Makers of kitchen and office furniture need a drawer slide that lets a drawer come out by its whole length, so that the user can see and reach things at the back. It is a side-mounted slide, used in pairs, one on each side of a wooden drawer 300 mm long. The same article must serve the left and the right side.

The fitter screws one half to the cabinet and the other to the drawer, using 4 mm wood screws or 6.3 mm system screws with heads up to 8 mm across and 2.5 mm high. The user must be able to take the drawer out without tools and put it back by feel. A shut drawer must stay shut on a floor that is not quite level. The slides work in dry rooms at 5 to 40 °C and are wiped now and then with a damp cloth.

| Need | Target or limit |
|---|---|
| Volume | 500,000 slides a year |
| Gap between cabinet and drawer | 12.7 mm, +0.5/−0 |
| Height | at most 55 mm |
| Length when shut | 300 mm ± 2 |
| Travel | at least 300 mm |
| Cabinet holes | 32 mm grid, first hole 37 mm behind the front edge |
| Drawer with contents | 24 kg, centred, fully open, no lasting bend |
| Drop of the front under that load | at most 3 mm |
| Hand's pull or push at either end of travel | 250 N on the drawer |
| Pull that frees a shut drawer | 15 to 60 N |
| Force to move the loaded drawer | at most 40 N |
| Finger force to release one slide | at most 20 N |
| Drawer put back too high or low | at least 1.5 mm tolerated |
| Height setting at the drawer's front | at least 1.5 mm up and down |
| Mass of one slide | at most 500 g |
| Life | 50,000 cycles |

## Design

**Three hundred out of three hundred**

The drawer weighs 24 kg, so each slide carries 24 × 9.81 / 2 = 118 N. Two slides never share evenly, so I size each for 135 N at the drawer's centre. For the same reason I take 150 N a slide at the ends of travel, where half of the hand's 250 N would be 125 N.

A slide 300 mm long that opens by 300 mm cannot have two rails, because they would part at full travel. Three rails split the travel. I give the middle rail 155 mm on the outer one and the inner rail 147 mm on the middle one, 302 mm in all. The overlaps left are 132 and 140 mm. An equal split of 151 mm looks tidier, but it would put the last pair of inner balls on the forked end of the inner rail, where the raceway leans in. At 147 mm the last ball stops 0.35 mm short of the fork.

Plain nylon pads would be simpler than balls. Fully open, the load hangs 219 mm ahead of the centre of the outer bearing. On pads 102 mm apart the reactions are 357 and 222 N. At a friction of 0.2 that is 116 N a slide, far over the 40 N allowed for the drawer. Rolling, at about 0.01, needs some 6 N a slide. So I use 3/16 inch (4.76 mm) balls.

**Two raceways in one flange**

The middle rail needs a raceway inside and another outside each flange. A flange folded double gives both, but a second layer 8 mm deep adds 2 × 281.5 × 8 × 1.21 × 0.00785 = 43 g, nearly all the room I have under 500 g. Instead each flange is one wave. The outer balls run in its trough, 5.55 mm from the cabinet wall, and the inner balls under its arch, 8.16 mm from the wall. The rows overlap in depth, and the whole section is 45.5 mm high and 12.7 mm thick.

The rails are 1.21 mm cold-rolled HC380LA strip, which I reckon as S355. I estimate the worst stress at 135 N as 290 MPa, beside the lower front stop of the outer rail, against a yield of 355 MPa. If stress rises only in proportion, 1.0 mm strip would see 351 MPa, which leaves nothing.

There are ten inner balls a row at 12.7 mm pitch. With rigid rails the end ball carries 135/10 + 135 × 82 × 57.15 / 13,306 = 61 N. The outer rows have 14 balls each, in two groups of seven near the cage's ends. That holds the end ball to about 100 N, where an even spread over the same length would give about 117 N. The outer flanges spring onto their balls by 0.02 mm, so that both rows keep rolling when the weight lies on one.

The inner cage is one steel channel that keeps both rows together. Its 4.5 mm pockets hold the balls in the middle rail when the drawer is out. The outer rows cannot share such a channel: only 0.46 mm is left between the webs of the outer and middle rails. They get two separate acetal strips. The middle rail's centre is raised by 2.8 mm, which leaves 3.26 mm for the cabinet screws' 2.5 mm heads.

**What stops it and what lets go**

The middle rail stops when TPU buffers on its rear ears press the outer cages against two steel stops on the outer rail. At 150 N that is about 5 MPa on the buffers. The inner rail stops when a nylon lever on it meets a post on a nylon guide block at the middle rail's front. The contact is 8.4 mm², so 18 MPa. Two keys pass the blow from the block into steel.

The lever's tip stands 20 mm ahead of the middle rail when the slide is open. A finger bends it across, the hook clears the post and the drawer comes out. On the way back, the block's funnel is 27.4 mm wide for a 24 mm rail, so it takes an error of 1.7 mm up or down.

Shut, the inner rail's fork snaps over a rubber bumper at the rear of the outer rail, squeezing it by 0.5 mm a side. The same bumper stops the middle rail. For height setting, the front drawer screw passes through a small pivoted plate. Its arm of 7 mm swings 18.5° each way: 7 × sin 18.5° = 2.2 mm.

**From coil to slide**

At 500,000 a year each rail uses about 150 km of strip, so the rails are punched in the coil, roll formed, cut off, finished in a press and zinc plated. That asks for one thickness, a symmetrical section, and raceways as open arcs that rolls can reach. The inner cage comes from a progressive die and the adjuster is stamped. The outer cages, guide block, lever and buffers are injection moulded, and the bumper is compression moulded in oil-proof NBR because grease reaches it. The rivets are cold headed. I buy the 48 balls, graded to each lot of rails, and one DIN 137 wave washer.

Assembly starts with the lever, adjuster and washer, riveted into the inner rail. The inner cage, its balls held in grease, slides into the middle rail from the front, and the guide block is keyed and riveted behind it to close the way. The buffers go between their ears, and the loaded outer cages are laid on. The outer rail then slides over all this, front end first, since the bumper's tab blocks its rear. Its front stops must therefore lie flat until now. They are folded over a horn with the middle rail run back, and the bumper is pushed on. Last, the inner rail goes in until the lever clicks.

**Against the brief**

- Volume: the processes chosen suit it, but it isn't shown until the cycle times are worked out, above all for loading 500,000 × 48 = 24 million balls a year.
- Gap: to be checked on trial rails. The section is 12.7 mm nominal, as is usual for this gap. The raceways' radius is 0.07 mm over the balls', less 0.02 mm of play, so the inner balls can shift sideways by √(0.07² − 0.05²) = 0.05 mm in each of two raceways. That takes up 0.1 mm of forming error in the tightest cabinet; if the rails come out thicker, the section must be made thinner, at the cost of room between the webs. A screw tongue in the outer rail flexes to take up width errors.
- Height: met, 45.5 mm of 55. Length: met, 300 mm for 300 ± 2. Travel: met, 302 mm for at least 300.
- Cabinet holes: met. Groups lie 35, 163 and 259 mm from the rail's front, which sits 2 mm behind the cabinet's edge: 35 + 2 = 37 mm, then 4 × 32 and 3 × 32 mm further.
- Screws: met as drawn, the cabinet rail with either kind and the drawer rail with the 4 mm ones. Heads of 2.5 mm have 3.26 mm in the cabinet rail and 2.72 mm over the guide block's step.
- Both sides: met, by turning the slide over.
- Load: to be tested; the estimate is 290 against 355 MPa at 135 N.
- Drop of the front: to be tested; estimated at 2.4 mm at 135 N.
- End loads: to be tested; 5 and 18 MPa at the two opening stops. Shut, 150 N bends the bumper's tab to about 150 × 4.5 / (15 × 1.21² / 6) = 184 MPa, against 355.
- Pull that frees a shut drawer, and force to move it: to be tested.
- Release: to be tested with the stronger lever; the present one is estimated at 9 to 14 N, with the hook clearing by only 0.7 mm.
- Putting back: met, (27.4 − 24) / 2 = 1.7 mm for 1.5. Height setting: met, 2.2 mm each way for 1.5.
- Mass: met as drawn, about 450 g of 500; the changes below must fit in the rest.
- Life, and the damp cloth at 5 to 40 °C: to be tested. The raceways are unhardened and will bed in.

Some weak spots remain, and the first two are misses that I can't accept: a slide must outlast a user's lean and a hard slam. Leaning on the open, fully loaded drawer is outside the rating: about 20 N more a slide at its front starts to bend the corner by the front stop. If that corner opens, the drawer can fall, so the outer rail must be stiffened there, by as much as a leaning test shows. That must come from its shape: making its 68 mm wide strip 0.3 mm thicker would add 68 × 300 × 0.3 × 0.00785 = 48 g, all I have left, and leave only 0.16 mm between the webs. A loaded drawer flung open at 0.5 m/s may hit the lever with some 700 N, near its limit. The post takes the same blow in the same nylon. If either breaks, 24 kg lands on someone's feet: both must be made stronger and proved by slamming the loaded drawer open, though a stiffer arm takes more finger force. Widening the arm alone gains little: its stiffness grows with the cube of its width, so going from 14 N to the 20 N allowed leaves room for only ∛(20/14) = 1.13 times the width. The shapes of arm, hook and post have to be worked out together. One open slide alone is soft sideways, about 1.9 mm under 5 N; how far a pair lets the drawer sway has still to be worked out. The washer holds the height setting for an empty drawer only, so the screw must be tightened before loading.

The model that follows still has the old outer rail, lever and guide block, and I won't release it until all three are changed.

design.py (build123d, millimetres) builds the pieces and their assembly, and ends with product, the parts list, where each made piece names the folder of its shop programs. Its other words: bodies: what moves as one, the first standing still; joins: how the copies of a body hold; joints: a tree, each at 0 in the pose drawn; holds_by: the pair that keeps a setting, or hand, or load; stops: copies that meet at the end of a range; couples: gears, screws, belts and cables; order: each copy with the way it comes from, and how far; show: about six seconds of the product at work; stands: false if it is held, hung or bolted down; mounted: what a wall, door or bench holds; set: formed after fitting; limbs: a latch, tab or flap that bends as part of its piece; carries: the load of its use; yearly: how many are made in a year; spec: the ratings, loads, sizes and flows of such a product.

FILE: design.py
"""Full-extension ball-bearing drawer slide. In each piece x runs to the rear, y across the web and z off the web."""
from math import acos, cos, degrees, radians, sin, tan

from build123d import *


LENGTH, HEIGHT, SIDE_SPACE = 300, 45.5, 12.7  # fills the standard 1/2 inch gap between cabinet and drawer
MIDDLE_OUT, INNER_OUT = 36, 42.5
MIDDLE_TRAVEL, INNER_TRAVEL = 155, 147  # fully open, every ball still lies between its two rails
MIDDLE_X, INNER_X = 6, 2  # the rails' fronts when shut
BALL, RACE_R = 4.76, 2.45  # 3/16 inch ball, and raceway radius
PLAY = 0.02  # at each raceway of the inner and middle rails; the balls are graded to each lot of plated rails
PRELOAD = 0.02  # the outer flanges spring onto their balls by so much beyond that play: both rows roll, loaded or not
TRACK = BALL + 2 * PLAY
SCREW, SYSTEM, SLOT = 4.5, 6.4, 9.5  # holes for 4 mm wood screws and 6.3 mm system screws, heads to 8 x 2.5; length of a slot
T, R = 1.21, 1  # the rails' strip, in the first stock gauge over 1 mm, and its inside bend radius
CORNER = R + T
LUG_W = 4.5  # width of the steel stops along the rail
DRAFT, BLEND, CLEAR = 1, 0.5, 0.3  # the mouldings' draft, least radius and running clearance

# Rivets: semi-tubular, clinched flush in a countersink of the steel
CLINCH_D, BORE_D, SINK_D = 5, 2.1, 5.8
RIVET_D, RIVET_HOLE, HEAD_D, HEAD_H, BORE_H, SINK_H = 3, 3.1, 5.5, 0.8, 1.2, 0.7
GRIP, BLOCK_GRIP = 2.7, 2.2  # in the inner rail, and in the guide block

# Outer rail. A hole is (x, y, size along x, size along y)
OUTER_W, LIP = 11.2, 3.9
BEAD = 21  # half the raceway's arc; the strip keeps its thickness, so a bead 0.3 high runs along the flange
BEAD_HALF, BEAD_H = (CORNER + RACE_R) * sin(radians(BEAD)), (CORNER + RACE_R) * (1 - cos(radians(BEAD)))
TAB_X, TAB_W, TAB_H, NOTCH_X, NOTCH_W = 291, 15, 10.2, 289, 22.5
BARB, BARB_L, BARB_AT = 0.6, 2, 6  # on the tab's edges, from its tip
TONGUE_X, TONGUE_L, TONGUE_W, TONGUE_CUT, TONGUE_R = 236, 45, 14.6, 3.2, 2.5
STOP_X, STOP_Y, STOP_H, STOP_CUT = 8, 18.5, 6.5, 1.3  # front stops of the outer cages, and the slot punched round each
GRID_X, GRID = 35, 32  # System 32, with the rail 2 behind the cabinet's edge
GROUP = [(-13.5, SLOT, SCREW), (0, SYSTEM, SYSTEM), (11.5, SCREW, SCREW)]
OUTER_HOLES = [(GRID_X + GRID * n + x, 0, *size) for n in (0, 4, 7) for x, *size in GROUP] + [(280, 0, SCREW, SCREW)]

# Inner rail
INNER_L, INNER_H = 291, 24
GROOVE_IN, GROOVE_OUT = 30, 20  # the raceway's arc before and after its floor
INNER_LEG = 1.25  # straight edge for the rolls to bear on
FRONT_W, FRONT_H, FLANGE_X = 18, 10.2, 2.5  # front tab, and where the flanges begin
DART_LEG, DART_R, DART_SIZE = 3.8, 0.6, 6  # stiffening dent across the tab's bend
FORK_L, FORK_W, FORK_R, PINCH_W, PINCH_L = 6, 18.6, 2, 18.2, 0.8
RUN_OUT = 0.2  # the fork's prongs lean in, to find the balls when the drawer is put back
PIVOT_X, TRIM_ARM, OVAL_X, OVAL_W, OVAL_L = 10, 7, 16.8, 6.2, 10
LEVER_X, LEVER_Y, BOSS_PITCH = 231, 1.2, 12.7
RIVET_SEATS = [(PIVOT_X, 0), (LEVER_X, LEVER_Y)]
INNER_HOLES = [(OVAL_X, 0, OVAL_W, OVAL_L), (79.5, 0, SYSTEM, SLOT), (LEVER_X - BOSS_PITCH, LEVER_Y, SYSTEM, SYSTEM),
               *[(x, 0, SCREW, SCREW) for x in (24.5, 40, 117.5)],
               *[(x, 0, SCREW, SLOT) for x in (33, 126, 271.5)],
               *[(x, 0, SLOT, SCREW) for x in (91.5, 260.5)],
               *[(x, y, RIVET_HOLE, RIVET_HOLE) for x, y in RIVET_SEATS]]

# Middle rail
MIDDLE_L, CROWN, RISE, RAMP = 281.5, 12.5, 2.8, 50  # length; flat width, height and slope of the raised centre
TUCK, CURL, MIDDLE_LEG = 21, 40, 1.25  # angles at which the waved flange begins and ends; its straight edge
WINDOW_W = 10  # screw windows
EAR_GAP, EAR_ROOT = 2.4, 2.5  # the out-stop's ears: the strip of raceway between two, and where they leave the flange
BLOCK_RIVET, KEY_X, KEY_L, KEY_IN, KEY_OUT = (10.5, 2), 3.5, 4.5, 4.2, 10.5  # seat of the guide block: rivet and two windows
MIDDLE_HOLES = [(250.5, 0, 42, WINDOW_W), (276.5, 0, SCREW, SCREW),
                (38, 0, 28, WINDOW_W), (97, 0, 42, WINDOW_W), (*BLOCK_RIVET, RIVET_HOLE, RIVET_HOLE)]

# Guide block, from the middle rail's front
BLOCK_L, BLOCK_W, HORN_H, THROAT = 12, 29, 8.8, 24.5
DECK_W, SADDLE_W, SOLE, TROUGH, DECK = 15.8, 14.8, 1.4, 3.7, RISE + BLOCK_GRIP + HEAD_H
FLARE_L, RIM, KEY_PLAY = 5, 0.8, 0.05  # the funnel's length, and its wall at the mouth; round each key
NOSE, NOSE_W = MIDDLE_X - INNER_X - T, 8  # stops the inner rail's front tab
STEP_IN, POST_IN, POST_OUT, POST_L = 5.3, 6.9, 8.8, 5.5  # the stepped post that the lever strikes
STEP_H, POST_H = 1.3, 3.75  # above the deck; the drawer screws' heads pass over the step and beside the post
TAIL_L, TAIL_W = 2.5, 10.4  # the deck runs on into the inner cage's notch
PRONG_L, PRONG_W, PRONG_Y, PRONG_BUMP = 8, 1.4, 2.8, 0.6  # two springy prongs that catch the inner cage
PARK = 2  # the inner rail, as it comes out, draws the cage so much further, onto the prongs

# Ball rows: distance from the centre line, and depth from the cabinet's wall
INNER_ROW = INNER_H / 2 - (CORNER + RACE_R) * (1 - cos(radians(GROOVE_IN))) + TRACK / 2
INNER_DEPTH = SIDE_SPACE - CORNER - (CORNER + RACE_R) * sin(radians(GROOVE_IN))
OUTER_ROW = HEIGHT / 2 - T - BALL / 2 + PLAY + PRELOAD
FLOOR, CREST = OUTER_ROW - TRACK / 2, INNER_ROW + TRACK / 2 + T  # outside of the middle rail's wave
WAVE = degrees(acos(1 - (CREST - FLOOR) / (2 * RACE_R + T)))
OUTER_DEPTH = INNER_DEPTH - (2 * RACE_R + T) * sin(radians(WAVE))
MIDDLE_DEPTH = OUTER_DEPTH - CORNER - (CORNER + RACE_R) * sin(radians(TUCK))
MIDDLE_WEB = 2 * (FLOOR + RACE_R - (CORNER + RACE_R) * cos(radians(TUCK)))
SHOULDER, EAR_Z = MIDDLE_WEB / 2 + CORNER, OUTER_DEPTH - MIDDLE_DEPTH  # the wave's other crest, and the trough between them
EAR_W = EAR_Z - EAR_GAP / 2

# Inner cage
CAGE_T, CAGE_W, SEGMENTS, PITCH, CAGE_GAP, SEGMENT_R = 0.46, 25.5, 5, 12.7, 2, 1.5
CAGE_H, CAGE_R, CAGE_CROWN, GAP_H, POCKET = 8.8, 0.6, 14.4, 6.5, 4.5
CAGE_HOLES = [(0, 0, 4, 4), *[(s * 28, 0, 38, WINDOW_W) for s in (-1, 1)]]  # pilot, screw windows
CATCH = [(-1, 6, 0), (8.6, 4.6, 0.5), (9.5, 3.6, 0.4), (10.4, 4.6, 0.5), (12, 4.6, 1)]  # half its barbed front notch: x, y, radius
CAGE_L, CAGE_DEPTH = 2 * SEGMENTS * PITCH - CAGE_GAP, MIDDLE_DEPTH + T + CLEAR
CAGE_X = BLOCK_L + PARK + INNER_TRAVEL / 2 + CAGE_L / 2  # its centre when shut; it floats, and is drawn in time with its rail
CAGE_STOP_X, CAGE_STOP_Y, CAGE_STOP_H = CAGE_X + (CAGE_L + LUG_W) / 2, (CAGE_W - CAGE_T) / 2, 3.3
INNER_BALLS, POCKET_Z = [(n + 0.5) * PITCH for n in range(-SEGMENTS, SEGMENTS)], INNER_DEPTH - CAGE_DEPTH

# Outer cages, and the buffers behind them
BUFFER_W, BUFFER_H = 7.7, 3
BUFFER_L, BUFFER_BACK, BUFFER_GRIP = 10, 1.5, 0.2  # ahead of the ears, behind them, and how tight on them
STRIP_L = MIDDLE_X + MIDDLE_L - T - BUFFER_L - MIDDLE_TRAVEL - STOP_X
STRIP_HEAD = 49
STRIP_W, STRIP_H, STRIP_R, SPINE, HEAD_BALLS, HEAD_PITCH = 8.2, 3.1, 0.6, 5, 7, 6.3
SOCKET, SOCKET_LIP = 4.9, 4.6  # a ball's round pocket, and its mouths
STRIP_X = STOP_X + MIDDLE_TRAVEL / 2 + STRIP_L / 2  # their centre on the outer rail when shut
OUTER_BALLS = [s * (STRIP_L - STRIP_HEAD) / 2 + (n - (HEAD_BALLS - 1) / 2) * HEAD_PITCH
               for s in (-1, 1) for n in range(HEAD_BALLS)]

# Release lever, from its rivet
BOSS_D, BOSS_H, BOSS_BORE = 6.3, 1.1, 3.4
LEVER_H, FOOT_W, ROOT_X, FOOT_X, HEEL_X, FOOT_FILLET = 3.8, 12, -19, -15, 10, 2.5
ARM_W, KNEE_X, KNEE_Y, TIP_W = 4.4, -48, -0.8, 2.5  # the arm at its root, where it widens, and its tip
PADDLE_L, PRESS = 32, 8.7  # from the hook to the paddle's tip, and the tip's way to the far flange
HOOK_X, NECK_Y = MIDDLE_X - INNER_X + INNER_TRAVEL + BLOCK_L - LEVER_X, CLEAR - STEP_IN
TIP_X, TIP_Y = HOOK_X - PADDLE_L, INNER_H / 2 - CORNER + R / 4 - PRESS
RELEASE = degrees(PRESS / (ROOT_X - TIP_X))

# Height adjuster
COLLAR_D, COLLAR_BORE, COLLAR_H, EYE_R = 5.4, 4.2, 0.9, 3.9
ADJUSTER_T, HUB_R, TRIM = 0.76, 4.6, 18.5  # strip, hub, and degrees of swing each way
DRIVE_Y, DRIVE_L, DRIVE_W = 5, 6.4, 1.1  # slot for a 5.5 x 1 screwdriver
WASHER_BORE, WASHER_D, WASHER_T = 3.2, 7, 0.5  # DIN 137; its waves press up to the rivet's head, but it is drawn flat

# Bumper
BUMPER_W, BUMPER_H, LOBE_PITCH, WAIST_R, BUMPER_EDGE, BUMPER_BORE = 7, 8.7, 6.4, 5, 0.8, 2.4
TIGHT_T, TIGHT_W = 0.4, 0.6  # by which its slot is smaller than the tab


def crowned(crown, web, angle, t, r):
    """Steps of a web with a raised centre, up to and with the bend of its flange."""
    setback = (r + t / 2) * tan(radians(RAMP / 2))
    shoulder = (web - crown) / 2 - RISE / tan(radians(RAMP)) - 2 * setback
    return [(crown / 2, -RAMP, r), (RISE / sin(radians(RAMP)) - 2 * setback, RAMP, r), (shoulder, angle, r)]


# Half sections, from the centre line outward. A step is (flat, angle of the bend after it, inside radius)
OUTER_STEPS = [(HEIGHT / 2 - BEAD_H - CORNER, 90, R), (OUTER_DEPTH - BEAD_HALF - CORNER, -BEAD, R), (0, 2 * BEAD, RACE_R),
               (0, -BEAD, R), (OUTER_W - OUTER_DEPTH - BEAD_HALF - CORNER, 90, R), (LIP - CORNER, 0, 0)]
MIDDLE_STEPS = [*crowned(CROWN, MIDDLE_WEB, 90 + TUCK, T, R),
                (0, -TUCK - WAVE, RACE_R), (0, WAVE + CURL, RACE_R), (MIDDLE_LEG, 0, 0)]
INNER_STEPS = [(INNER_H / 2 - CORNER, 90 + GROOVE_IN, R), (0, -GROOVE_IN - GROOVE_OUT, RACE_R), (INNER_LEG, 0, 0)]
CAGE_STEPS = [*crowned(CAGE_CROWN, CAGE_W - 2 * (CAGE_R + CAGE_T), 90, CAGE_T, CAGE_R), (CAGE_H - CAGE_R - CAGE_T, 0, 0)]
ABOVE, BELOW = (Align.CENTER, Align.CENTER, Align.MIN), (Align.CENTER, Align.CENTER, Align.MAX)


def section(steps, t, rise=0):
    with BuildSketch() as strip:
        with BuildLine():
            end, way = Vector(0, rise + t / 2), Vector(1, 0)
            for flat, angle, r in steps:
                if flat:
                    end = Line(end, end + way * flat) @ 1
                if angle:
                    arc = JernArc(end, way, r + t / 2, angle)
                    end, way = arc @ 1, arc % 1
        trace(line_width=t)
        mirror(about=Plane.YZ)
    return strip.sketch


def tab(root, x, height):
    """Side view of a tab that leaves the web at root and stands up at x."""
    with BuildSketch() as side:
        with BuildLine():
            FilletPolyline((root, T / 2), (x, T / 2), (x, height), radius=R + T / 2)
        trace(line_width=T)
    return side.sketch


def punch(holes):
    """Round holes and slots through the web."""
    for x, y, along, across in holes:
        with BuildSketch() as hole, Locations((x, y)):
            if along == across:
                Circle(along / 2)
            else:
                SlotOverall(max(along, across), min(along, across), rotation=90 * (across > along))
        extrude(hole.sketch, SIDE_SPACE, mode=Mode.SUBTRACT)


def lugs(x, y, height, cut=0.1, folded=True):
    """A pair of lugs, cut out of the web toward its centre and bent up at y. A cage strikes them edge on."""
    root, inward = -R - T / 2, (Align.MIN, Align.CENTER, Align.MIN)
    for s in (-1, 1):
        foot = Location((x, s * y, 0), -s * 90)
        with Locations(foot * Pos(root, 0)):
            Box(height + cut, LUG_W + 2 * cut, 1.5 * T, align=inward, mode=Mode.SUBTRACT)
            if not folded:
                Box(height, LUG_W, T, align=inward)
        if folded:
            extrude(foot * (Plane.XZ * tab(root - 0.1, 0, height)), LUG_W / 2, both=True)


def key_windows(play):
    """Two windows across the slopes of the middle rail's web; less some play, the guide block's keys."""
    with BuildSketch() as windows, Locations((KEY_X + KEY_L / 2, 0)), GridLocations(0, KEY_IN + KEY_OUT, 1, 2):
        RectangleRounded(KEY_L - 2 * play, KEY_OUT - KEY_IN - 2 * play, T / 2 - play)
    return windows.sketch


def make_outer_rail(folded=True):
    """Cabinet member. Its two front stops lie flat until the middle rail and the outer cages are in."""
    with BuildPart() as rail:
        with BuildSketch(Plane.YZ):
            add(section(OUTER_STEPS, T))
        extrude(amount=LENGTH)
        punch(OUTER_HOLES)
        with BuildSketch():
            with BuildLine():  # round the screw tongue, which flexes to take up errors in the cabinet's width
                front, rear = TONGUE_X - TONGUE_CUT / 2, TONGUE_X + TONGUE_L - TONGUE_CUT / 2
                y = (TONGUE_W + TONGUE_CUT) / 2
                FilletPolyline((rear, y), (front, y), (front, -y), (rear, -y), radius=TONGUE_R + TONGUE_CUT / 2)
                offset(amount=TONGUE_CUT / 2)
            make_face()
            with Locations((LENGTH, 0)):
                RectangleRounded(2 * (LENGTH - NOTCH_X), NOTCH_W, T)
        extrude(amount=T, mode=Mode.SUBTRACT)
        lugs(STOP_X - LUG_W / 2, STOP_Y, STOP_H, STOP_CUT, folded)
        extrude(Plane.XZ * tab(NOTCH_X, TAB_X, TAB_H), TAB_W / 2, both=True)
        with BuildSketch(Plane((TAB_X, 0, TAB_H), (0, 0, 1), (-1, 0, 0))), Locations((-BARB_AT, TAB_W / 2)):  # barbs
            Polygon((0, 0), (BARB_L, 0), (0, BARB), align=None)
            mirror(about=Plane.XZ)
        extrude(amount=T / 2, both=True)
    return rail.part


def make_middle_rail():
    """Each flange is one wave: a raceway outside, then one inside. At its rear end an ear is folded out of each crest."""
    with BuildPart() as rail:
        with BuildSketch(Plane.YZ):
            add(section(MIDDLE_STEPS, T, RISE))
        extrude(amount=MIDDLE_L)
        punch(MIDDLE_HOLES)
        with Locations((*BLOCK_RIVET, RISE)):
            Cone(SINK_D / 2, RIVET_HOLE / 2, SINK_H, align=ABOVE, mode=Mode.SUBTRACT)
        extrude(key_windows(0), SIDE_SPACE, mode=Mode.SUBTRACT)
        lugs(CAGE_STOP_X, CAGE_STOP_Y, CAGE_STOP_H)
        for s in (-1, 1):
            for y, side in ((SHOULDER, -1), (CREST, 1)):
                ear = Plane((MIDDLE_L, s * (y - T), EAR_Z + side * (EAR_GAP + EAR_W) / 2), (1, 0, 0), (0, 0, s))
                with Locations(ear):
                    Box(2 * EAR_ROOT, 2.1 * T, EAR_W, mode=Mode.SUBTRACT)
                extrude(ear * tab(-EAR_ROOT, -T / 2, CREST + BUFFER_H + T - y), EAR_W / 2, both=True)
    return rail.part


def dart(grow):
    """The V that dents the front tab's corner, grown all round."""
    axis = DART_LEG / 2 - DART_R * sin(radians(45)) - (DART_SIZE / 2 - DART_R)
    with BuildPart() as vee:
        with BuildSketch(Plane((axis, 0, axis), (0, 1, 0), (1, 0, -1))):
            RectangleRounded(DART_SIZE + 2 * grow, DART_SIZE + 2 * grow, DART_R + grow, rotation=45)
        extrude(amount=DART_SIZE, both=True)
    return vee.part


def make_inner_rail():
    """Drawer member: the tab in front takes the middle rail home, the pinched fork behind grips the bumper."""
    with BuildPart() as rail:
        with BuildSketch(Plane.XZ), Locations((T, T)):  # the rib that the dent raises inside the bend
            RectangleRounded(FRONT_H, FRONT_H, R, align=Align.MIN)
        extrude(amount=FRONT_W / 2, both=True)
        add(dart(T), mode=Mode.INTERSECT)
        extrude(Plane.XZ * tab(FLANGE_X, T / 2, FRONT_H), FRONT_W / 2, both=True)
        fillet(rail.edges().filter_by(Axis.X).group_by(Axis.Z)[-1], R)
        with BuildSketch(Plane.YZ.offset(FLANGE_X)):
            add(section(INNER_STEPS, T))
        extrude(amount=INNER_L - FORK_L - FLANGE_X)
        add(dart(0), mode=Mode.SUBTRACT)
        for s, half in ((1, Keep.TOP), (-1, Keep.BOTTOM)):  # fork
            with BuildSketch(Plane.YZ.offset(INNER_L - FORK_L)):
                add(section(INNER_STEPS, T))
                split(bisect_by=Plane.YZ, keep=half)
            extrude(amount=FORK_L, dir=(FORK_L, -s * RUN_OUT, 0))
        with BuildSketch():
            RectangleRounded(2 * INNER_L, INNER_H + 0.2, FORK_R)
            with Locations((INNER_L, 0)):
                RectangleRounded(2 * FORK_L, FORK_W, FORK_R, mode=Mode.SUBTRACT)
        extrude(amount=SIDE_SPACE, mode=Mode.INTERSECT)
        with BuildSketch(Plane.XY.offset(SIDE_SPACE - INNER_DEPTH)):  # the raceways' pinched ends, as nubs
            tip = Vector(INNER_L - T / 2, (PINCH_W + T) / 2)
            SlotCenterPoint(tip + (-PINCH_L / 2, PINCH_L / 2), tip, T)
            mirror(about=Plane.XZ)
        extrude(amount=T, both=True)
        punch(INNER_HOLES)
        with Locations(*RIVET_SEATS):
            Cone(SINK_D / 2, RIVET_HOLE / 2, SINK_H, align=ABOVE, mode=Mode.SUBTRACT)
    return rail.part


def make_inner_cage():
    """With the drawer out, its pockets, smaller than the balls, keep these in, and its notch clips to the guide block."""
    with BuildPart() as cage:
        with BuildSketch(Plane.YZ):
            add(section(CAGE_STEPS, CAGE_T, RISE))
        extrude(amount=CAGE_L / 2, both=True)
        punch(CAGE_HOLES)
        with BuildSketch(Pos(-CAGE_L / 2, 0)) as notch:
            Polygon(*[(x, s * y) for s in (1, -1) for x, y, _ in CATCH[::-s]], align=None)
            for x, y, r in CATCH:
                if r:
                    fillet(notch.vertices().filter_by(lambda v: abs(v.X - x) < 0.01), r)
        extrude(amount=CAGE_H, mode=Mode.SUBTRACT)
        with BuildSketch(*[Plane.XZ.offset(s * CAGE_W / 2) for s in (-1, 1)]):
            with Locations((0, CAGE_H)), GridLocations(2 * PITCH, 0, SEGMENTS - 1, 1):
                SlotOverall(2 * GAP_H, CAGE_GAP, rotation=90)
            with Locations(*[(x, POCKET_Z) for x in INNER_BALLS]):
                Circle(POCKET / 2)
        extrude(amount=CAGE_R, both=True, mode=Mode.SUBTRACT)
        fillet(cage.edges().filter_by(Axis.Y).group_by(Axis.Z)[-1], SEGMENT_R)
    return cage.part


def make_outer_cage():
    """Two ball heads on a spine. The balls snap into their pockets, and carry it clear of both rails."""
    with BuildPart() as cage:
        with BuildSketch(*[Plane.YZ.offset(s * (STRIP_L - STRIP_HEAD) / 2) for s in (-1, 1)]):
            RectangleRounded(STRIP_W, STRIP_H, STRIP_R)
        extrude(amount=STRIP_HEAD / 2, both=True)
        with BuildSketch(Plane.YZ):
            RectangleRounded(SPINE, STRIP_H, STRIP_R)
        extrude(amount=STRIP_L / 2 - STRIP_HEAD, both=True)
        with Locations(*[(x, 0) for x in OUTER_BALLS]):
            Hole(SOCKET_LIP / 2)
            Sphere(SOCKET / 2, mode=Mode.SUBTRACT)
    return cage.part


def block_sole(half):
    """Half the guide block's underside, which sits on the middle rail's raised centre."""
    y, z = SADDLE_W / 2, RISE + T
    return [(0, z), (y, z), (y + (z - SOLE) / tan(radians(RAMP)), SOLE), (half, SOLE)]


def block_section(x, throat, trough, deck):
    """Across the guide block: two horns, a trough for each flange of the inner rail, and the deck."""
    lean = HORN_H * tan(radians(DRAFT / 2))
    with BuildSketch(Plane.YZ.offset(x)) as across:
        Polygon(*block_sole(BLOCK_W / 2), (BLOCK_W / 2 - lean, HORN_H), (throat / 2 + lean, HORN_H), (throat / 2, trough),
                (DECK_W / 2 + (deck - trough) / tan(radians(RAMP)), trough), (DECK_W / 2, deck), (0, deck), align=None)
        fillet(across.vertices().group_by(Axis.Y)[-1], (BLOCK_W - throat) / 6)
        fillet(across.vertices().group_by(Axis.Y)[1], BLEND)
        mirror(about=Plane.YZ)
    return across.sketch

def make_guide_block():
    """A funnel leads the inner rail onto its balls. The lever strikes the post, and two keys pass the blow to the steel."""
    seat = RISE + T
    mouth = block_section(0, BLOCK_W - 2 * RIM, SOLE + RIM, seat + RIM)
    throat = block_section(FLARE_L, THROAT, TROUGH, DECK)
    with BuildPart() as block:
        with BuildSketch(Plane.YZ), Locations((0, 0), (0, RIM)):  # keys
            add(section(MIDDLE_STEPS, T, RISE))
        extrude(amount=BLOCK_L)
        extrude(key_windows(KEY_PLAY), HORN_H, mode=Mode.INTERSECT)
        loft([mouth, throat], ruled=True)
        extrude(throat, BLOCK_L - FLARE_L, dir=(1, 0, 0))
        with BuildSketch(Plane.XY.offset(RISE)):  # a wedge of a nose, which bears on the rail's end
            Polygon((0, CROWN / 2), (-NOSE, NOSE_W / 2), (-NOSE, -NOSE_W / 2), (0, -CROWN / 2), align=None)
        extrude(amount=T + RIM)
        for x, size in ((0, 0.12), (BLOCK_L - POST_L, 1), (BLOCK_L, 1)):  # the post, with a prow that grows out of the funnel
            with BuildSketch(Plane((x, POST_IN, seat), (0, 1, 0), (1, 0, 0))) as post:
                inside, outside, deck = STEP_IN - POST_IN, POST_OUT - POST_IN, DECK - seat
                corners = [(inside, 0), (outside, 0), (outside, deck + POST_H), (0, deck + POST_H), (0, deck + STEP_H), (inside, deck + STEP_H)]
                Polygon(*[Vector(corner) * size for corner in corners], align=None)
                fillet(post.vertices().sort_by_distance((0, (deck + STEP_H) * size))[0], BLEND * size)
        loft(ruled=True)
        fillet(block.edges().sort_by_distance((BLOCK_L - POST_L / 2, STEP_IN, DECK))[0], CLEAR)
        with BuildSketch(Plane.XY.offset(seat)) as tail:  # the deck's tail, and the prongs on it
            with Locations((BLOCK_L, 0)):
                RectangleRounded(2 * TAIL_L, TAIL_W, TAIL_L - BLEND)
            tip = Vector(BLOCK_L + TAIL_L + PRONG_L, PRONG_Y)
            SlotCenterPoint(tip - ((TAIL_L + PRONG_L) / 2, 0), tip, PRONG_W)
            SlotCenterPoint(tip + (0, PRONG_BUMP / 2), tip, PRONG_W)
            mirror(about=Plane.XZ)
            fillet(tail.vertices().filter_by_position(Axis.X, BLOCK_L + TAIL_L - CLEAR, BLOCK_L + TAIL_L + CLEAR), BLEND)
        extrude(amount=DECK - seat)
        with Locations((*BLOCK_RIVET, DECK)):
            CounterBoreHole(RIVET_HOLE / 2, (HEAD_D + CLEAR) / 2, HEAD_H)
    return block.part


def make_release_lever():
    """The arm is a straight strut from the hook to the boss; a finger on the paddle bends it aside."""
    near, far = LEVER_Y - FOOT_W / 2, LEVER_Y + FOOT_W / 2
    with BuildPart() as lever:
        with BuildSketch() as plan:
            Polygon((ROOT_X, LEVER_Y - ARM_W / 2), (FOOT_X, near), (HEEL_X, near), (HEEL_X, far), (FOOT_X, far),
                    (ROOT_X, LEVER_Y + ARM_W / 2), (KNEE_X, KNEE_Y), (TIP_X, TIP_Y), (TIP_X, TIP_Y - TIP_W),
                    (HOOK_X - POST_L, NECK_Y), (HOOK_X, NECK_Y), (HOOK_X, -POST_OUT), align=None)
            fillet(plan.vertices().filter_by_position(Axis.X, HOOK_X + 1, 2 * HEEL_X), FOOT_FILLET)
            fillet(plan.vertices().sort_by_distance((HOOK_X, NECK_Y))[0], CLEAR)
            fillet(plan.vertices().group_by(Axis.X)[0], BLEND)
        extrude(amount=LEVER_H, taper=DRAFT / 2)
        with Locations((-BOSS_PITCH, LEVER_Y)):  # the boss sits in a hole of the rail
            Cylinder(BOSS_D / 2, BOSS_H, align=BELOW)
            Hole(BOSS_BORE / 2)
        with Locations((0, LEVER_Y, LEVER_H)):
            CounterBoreHole(RIVET_HOLE / 2, (HEAD_D + CLEAR) / 2, LEVER_H + T - GRIP)
    return lever.part


def make_adjuster():
    """A screwdriver turns it to lift the empty drawer; the front screw, countersunk, seats in its collar and then clamps it."""
    with BuildPart() as adjuster:
        with BuildSketch() as plan:
            SlotCenterPoint((0, DRIVE_Y / 2), (0, 0), 2 * HUB_R)
            with Locations((TRIM_ARM, 0)):
                Circle(EYE_R)
            fillet(plan.vertices().filter_by_position(Axis.X, R, TRIM_ARM), R)
        extrude(amount=ADJUSTER_T)
        punch([(0, 0, RIVET_HOLE, RIVET_HOLE), (0, DRIVE_Y, DRIVE_L, DRIVE_W)])
        with Locations((TRIM_ARM, 0)):
            Cylinder(COLLAR_D / 2, COLLAR_H, align=BELOW)
            Hole(COLLAR_BORE / 2)
        fillet(adjuster.edges(Select.LAST).sort_by(Axis.Z)[-1], ADJUSTER_T)
    return adjuster.part


def make_bumper():
    """Three lobes round a slot that grips the barbed tab; the inner rail's fork snaps over the end lobes."""
    with BuildPart() as bumper:
        with BuildSketch() as plan:
            with GridLocations(0, LOBE_PITCH, 1, 3):
                Circle(BUMPER_W / 2)
            fillet(plan.vertices().filter_by_position(Axis.X, -BUMPER_W / 3, BUMPER_W / 3), WAIST_R)
        extrude(amount=BUMPER_H)
        fillet(bumper.edges().filter_by(Plane.XY), BUMPER_EDGE)
        with BuildSketch():
            Rectangle(T - TIGHT_T, TAB_W - TIGHT_W)
            Circle(BUMPER_BORE / 2)
        extrude(amount=BUMPER_H, mode=Mode.SUBTRACT)
        with BuildSketch(Plane.XZ):  # the slot's mouth clears the tab's bend
            Polygon((-1.5 * T, 0), (1.5 * T, 0), (0, 1.5 * T), align=None)
        extrude(amount=(TAB_W - TIGHT_W) / 2, both=True, mode=Mode.SUBTRACT)
    return bumper.part


def make_buffer():
    """Cushions the stop at full extension. Its neck is pressed between two ears, whose flat faces push its shoulders."""
    with BuildPart() as buffer:
        with BuildSketch():
            with Locations((-BUFFER_L, 0)):
                RectangleRounded(BUFFER_L + T + BUFFER_BACK, BUFFER_W, BLEND, align=(Align.MIN, Align.CENTER))
            with GridLocations(0, EAR_GAP + BUFFER_GRIP + BUFFER_W, 1, 2):
                RectangleRounded(T - BUFFER_GRIP, BUFFER_W, CLEAR, align=(Align.MIN, Align.CENTER), mode=Mode.SUBTRACT)
        extrude(amount=BUFFER_H)
    return buffer.part


def make_rivet(grip=GRIP):
    """As set: the hollow tail is rolled out into a countersink at z = 0."""
    rim = SINK_H * (SINK_D - CLINCH_D) / (SINK_D - RIVET_HOLE)
    with BuildPart() as rivet:
        with BuildSketch(Plane.XZ) as half:
            Polygon((0, BORE_H), (BORE_D / 2, BORE_H), (BORE_D / 2, 0), (CLINCH_D / 2, 0), (CLINCH_D / 2, rim),
                    (RIVET_HOLE / 2, SINK_H), (RIVET_D / 2, SINK_H), (RIVET_D / 2, grip), (HEAD_D / 2, grip),
                    (HEAD_D / 2, grip + HEAD_H), (0, grip + HEAD_H), align=None)
            fillet(half.vertices().group_by(Axis.Y)[0].sort_by(Axis.X)[0], SINK_H)
            fillet([half.vertices().group_by(Axis.Y)[n].sort_by(Axis.X)[-1] for n in (0, -1)], 0.2)
        revolve(axis=Axis.Z)
    return rivet.part


def make_block_rivet():
    return make_rivet(BLOCK_GRIP)


def make_wave_washer():
    with BuildPart() as washer:
        Cylinder(WASHER_D / 2, WASHER_T, align=ABOVE)
        Hole(WASHER_BORE / 2)
    return washer.part


def make_ball():
    with BuildPart() as ball:
        Sphere(BALL / 2)
    return ball.part


# The cabinet's wall is x = 0, and the slide opens toward -y
FRONT, REAR, UP, DOWN, WALL, DRAWER = (0, -1, 0), (0, 1, 0), (0, 0, 1), (0, 0, -1), (-1, 0, 0), (1, 0, 0)


def place(along, depth, facing=DRAWER, up=0):
    return Plane((depth, along, HEIGHT / 2 + up), REAR, facing).location


outer = place(0, 0)
middle = place(MIDDLE_X - MIDDLE_OUT, MIDDLE_DEPTH)
inner = place(INNER_X - MIDDLE_OUT - INNER_OUT, SIDE_SPACE, WALL)
lever_seat, pivot = inner * Pos(LEVER_X, 0, T), inner * Pos(PIVOT_X, 0, T)
strip_at, cage_at = STRIP_X - MIDDLE_OUT / 2, MIDDLE_X - MIDDLE_OUT + CAGE_X - INNER_OUT / 2
ear_at = MIDDLE_X - MIDDLE_OUT + MIDDLE_L - T
balls = [place(cage_at + x, INNER_DEPTH, up=s * INNER_ROW) for s in (1, -1) for x in INNER_BALLS]
balls += [place(strip_at + x, OUTER_DEPTH, up=s * OUTER_ROW) for s in (1, -1) for x in OUTER_BALLS]

if __name__ == "__main__":
    ball, buffer, outer_cage, rivet = make_ball(), make_buffer(), make_outer_cage(), make_rivet()
    assembly = Compound(children=[
        outer * make_outer_rail(),  # Outer rail-1
        outer * Pos(TAB_X, 0, T) * make_bumper(),  # Bumper-1
        middle * make_middle_rail(),  # Middle rail-1
        *[place(ear_at, OUTER_DEPTH, (0, 0, s), s * CREST) * buffer for s in (1, -1)],  # Buffer
        middle * make_guide_block(),  # Guide block-1
        middle * Pos(*BLOCK_RIVET, RISE) * make_block_rivet(),  # Block rivet-1
        inner * make_inner_rail(),  # Inner rail-1
        lever_seat * make_release_lever(),  # Release lever-1
        inner * Pos(LEVER_X, LEVER_Y) * rivet,  # Rivet-1
        pivot * make_adjuster(),  # Adjuster-1
        pivot * Pos(0, 0, ADJUSTER_T) * make_wave_washer(),  # Wave washer-1
        inner * Pos(PIVOT_X, 0) * rivet,  # Rivet-2
        place(cage_at, CAGE_DEPTH) * make_inner_cage(),  # Inner cage-1
        *[place(strip_at, OUTER_DEPTH, UP, s * OUTER_ROW) * outer_cage for s in (1, -1)],  # Outer cage
        *[at * ball for at in balls],  # Ball
    ])

centres = {f"Ball-{n + 1}": at.position for n, at in enumerate(balls)}
names = iter(centres)
inner_top, inner_low, outer_top, outer_low = ([next(names) for _ in row] for row in 2 * [INNER_BALLS] + 2 * [OUTER_BALLS])
shut = {"middle": -MIDDLE_OUT, "inner": -INNER_OUT}
out = {"middle": MIDDLE_TRAVEL - MIDDLE_OUT, "inner": INNER_TRAVEL - INNER_OUT}


def slide(body, on, rail, share=1):
    return {"name": body, "type": "slide", "on": on, "moves": body, "at": [INNER_DEPTH, cage_at, HEIGHT / 2],
            "axis": FRONT, "range": [share * shut[rail], share * out[rail]]}


cage_bodies, cage_joints, couples = {}, [], []
for cage, copy, (first, *rest), on, rail, way in (("upper cage", "Outer cage-1", outer_top, "outer", "middle", 1),
                                                  ("lower cage", "Outer cage-2", outer_low, "outer", "middle", -1),
                                                  ("inner cage", "Inner cage-1", inner_top + inner_low, "middle", "inner", 1)):
    spin = f"{cage} ball"
    cage_bodies |= {cage: [copy, *rest], spin: [first]}
    cage_joints += [slide(cage, on, rail, 0.5),
                    {"name": spin, "type": "hinge", "on": cage, "moves": spin, "at": centres[first], "axis": WALL}]
    couples += [{"follows": joint, "drive": rail, "ratio": ratio, "between": [first, f"{track.title()} rail-1"],
                 "friction": True, "planet": True}
                for joint, ratio, track in ((cage, 0.5, on), (spin, way * degrees(1 / BALL), rail))]

product = {
    "name": "Ball-bearing drawer slide, 300 mm, full extension",
    "yearly": 500000,
    "pieces": {
        "Outer rail": {"folder": "outer_rail", "material": "structural steel S355", "finish": "zinc steel", "set": True},
        "Middle rail": {"folder": "middle_rail", "material": "structural steel S355", "finish": "zinc steel"},
        "Inner rail": {"folder": "inner_rail", "material": "structural steel S355", "finish": "zinc steel"},
        "Inner cage": {"folder": "inner_cage", "material": "galvanised steel DX51D", "finish": "zinc steel"},
        "Outer cage": {"folder": "outer_cage", "material": "acetal (POM)", "finish": "#dcdcd2 plastic"},
        "Guide block": {"folder": "guide_block", "material": "PA6-GF30", "finish": "black plastic"},
        "Release lever": {"folder": "release_lever", "material": "PA6-GF30", "finish": "black plastic"},
        "Adjuster": {"folder": "adjuster", "material": "steel DC01", "finish": "zinc steel"},
        "Bumper": {"folder": "bumper", "material": "rubber NBR", "finish": "black rubber"},  # 70 Shore A
        "Buffer": {"folder": "buffer", "material": "TPU", "finish": "black rubber"},  # 90 Shore A
        "Rivet": {"folder": "rivet", "material": "cold-heading steel C10C", "finish": "zinc steel", "set": True},
        "Block rivet": {"folder": "block_rivet", "material": "cold-heading steel C10C", "finish": "zinc steel", "set": True},
        "Wave washer": {"bought": "DIN137 M3"},
        "Ball": {"bought": f"BALL {BALL}"},
    },
    "bodies": {
        "outer": ["Outer rail-1", "Bumper-1"],
        "middle": ["Middle rail-1", "Guide block-1", "Block rivet-1", "Buffer-1", "Buffer-2"],
        "inner": ["Inner rail-1", "Release lever-1", "Rivet-1", "Rivet-2", "Wave washer-1"],
        "adjuster": ["Adjuster-1"],
        **cage_bodies,
    },
    "joins": [["Bumper-1", "Outer rail-1", "press"], ["Block rivet-1", "Middle rail-1", "stake"],
              *[[f"Rivet-{n}", "Inner rail-1", "stake"] for n in (1, 2)],
              *[[f"Buffer-{n}", "Middle rail-1", "press"] for n in (1, 2)],
              *[[ball, f"Outer cage-{n}", "snap"] for n, row in ((1, outer_top), (2, outer_low)) for ball in row[1:]]],
    "joints": [
        slide("middle", "outer", "middle"),
        # This range ends at the latch; with the lever pressed, the rail skids on over its balls and comes out
        slide("inner", "middle", "inner") | {"holds_by": ["Bumper-1", "Inner rail-1"]},  # holds all three rails, only when shut
        {"name": "trim", "type": "hinge", "on": "inner", "moves": "adjuster", "at": pivot.position, "axis": WALL,
         "range": [-TRIM, TRIM], "holds_by": ["Wave washer-1", "Adjuster-1"]},
        *cage_joints,
    ],
    "couples": couples,
    # Under 9 to 14 N of a finger the arm bends, and its hook clears the post by 0.7
    "limbs": [{"name": "release", "of": "Release lever-1", "axis": DRAWER, "range": [0, RELEASE],
               "at": (lever_seat * Pos(ROOT_X, LEVER_Y, LEVER_H / 2)).position,
               "box": [[TIP_X - 1, -INNER_H / 2, -1], [ROOT_X, INNER_H / 2, LEVER_H + 1]]}],
    "stops": [
        {"joint": "middle", "at": shut["middle"], "between": ["Middle rail-1", "Bumper-1"]},
        {"joint": "middle", "at": out["middle"], "between": ["Buffer-1", "Outer cage-1"]},  # the cage bears on its front stop
        {"joint": "inner", "at": shut["inner"], "between": ["Inner rail-1", "Guide block-1"]},
        {"joint": "inner", "at": out["inner"], "between": ["release", "Guide block-1"]},
        {"joint": "release", "at": RELEASE, "between": ["release", "Inner rail-1"]},
        *[{"joint": "trim", "at": end, "between": ["Adjuster-1", "Inner rail-1"]} for end in (-TRIM, TRIM)],
    ],
    "order": [
        {"group": "drawer member", "steps": [
            {"put": ["Inner rail-1"]},
            {"put": ["Release lever-1", "Adjuster-1"], "from": WALL, "travel": 15},
            {"put": ["Wave washer-1"], "from": WALL, "travel": 15},
            {"put": ["Rivet-1", "Rivet-2"], "from": WALL, "travel": 15}]},
        {"group": "inner bearing", "steps": [  # grease holds these balls in their pockets until the middle rail covers them
            {"put": ["Inner cage-1"]},
            {"put": inner_top, "from": UP, "travel": 10},
            {"put": inner_low, "from": DOWN, "travel": 10}]},
        *[{"group": f"outer bearing {n}", "steps": [{"put": [f"Outer cage-{n}"]}, {"put": row, "from": UP, "travel": 10}]}
          for n, row in ((1, outer_top), (2, outer_low))],
        {"put": ["Middle rail-1"]},
        {"put": ["@inner bearing"], "from": FRONT, "travel": 220},
        {"put": ["Guide block-1"], "from": DRAWER, "travel": 15},
        {"put": ["Block rivet-1"], "from": DRAWER, "travel": 15},
        {"put": ["Buffer-1"], "from": UP, "travel": 10},
        {"put": ["Buffer-2"], "from": DOWN, "travel": 10},
        {"put": ["@outer bearing 1"], "from": UP, "travel": 10},
        {"put": ["@outer bearing 2"], "from": DOWN, "travel": 10},
        {"put": ["Outer rail-1"], "from": REAR, "travel": 260},
        # The middle rail is run back to the bare tab; that frees the mouth for a horn, over which the stops are folded
        {"put": ["Bumper-1"], "from": DRAWER, "travel": 15},
        {"put": ["@drawer member"], "from": FRONT, "travel": 260},  # the lever's ramp clicks past the post
    ],
    "show": [
        {"move": out, "seconds": 1.8},
        {"move": {"release": RELEASE, "inner": out["inner"] - 1}, "seconds": 0.5},
        {"move": {"release": 0}, "seconds": 0.4},
        {"move": {"inner": shut["inner"]}, "seconds": 1.3},
        {"move": {"middle": shut["middle"]}, "seconds": 1},
        {"move": {"middle": 0, "inner": 0}, "seconds": 1},
    ],
    "carries": [{"on": ["Inner rail-1"], "newtons": 135}],
    "stands": False,
    "mounted": ["Outer rail-1"],
    "spec": {"size": [SIDE_SPACE, LENGTH + MIDDLE_OUT + INNER_OUT - INNER_X, HEIGHT], "grams": 450,
             "loads": [{"joint": rail, "newtons": 150} for rail in out]},
}
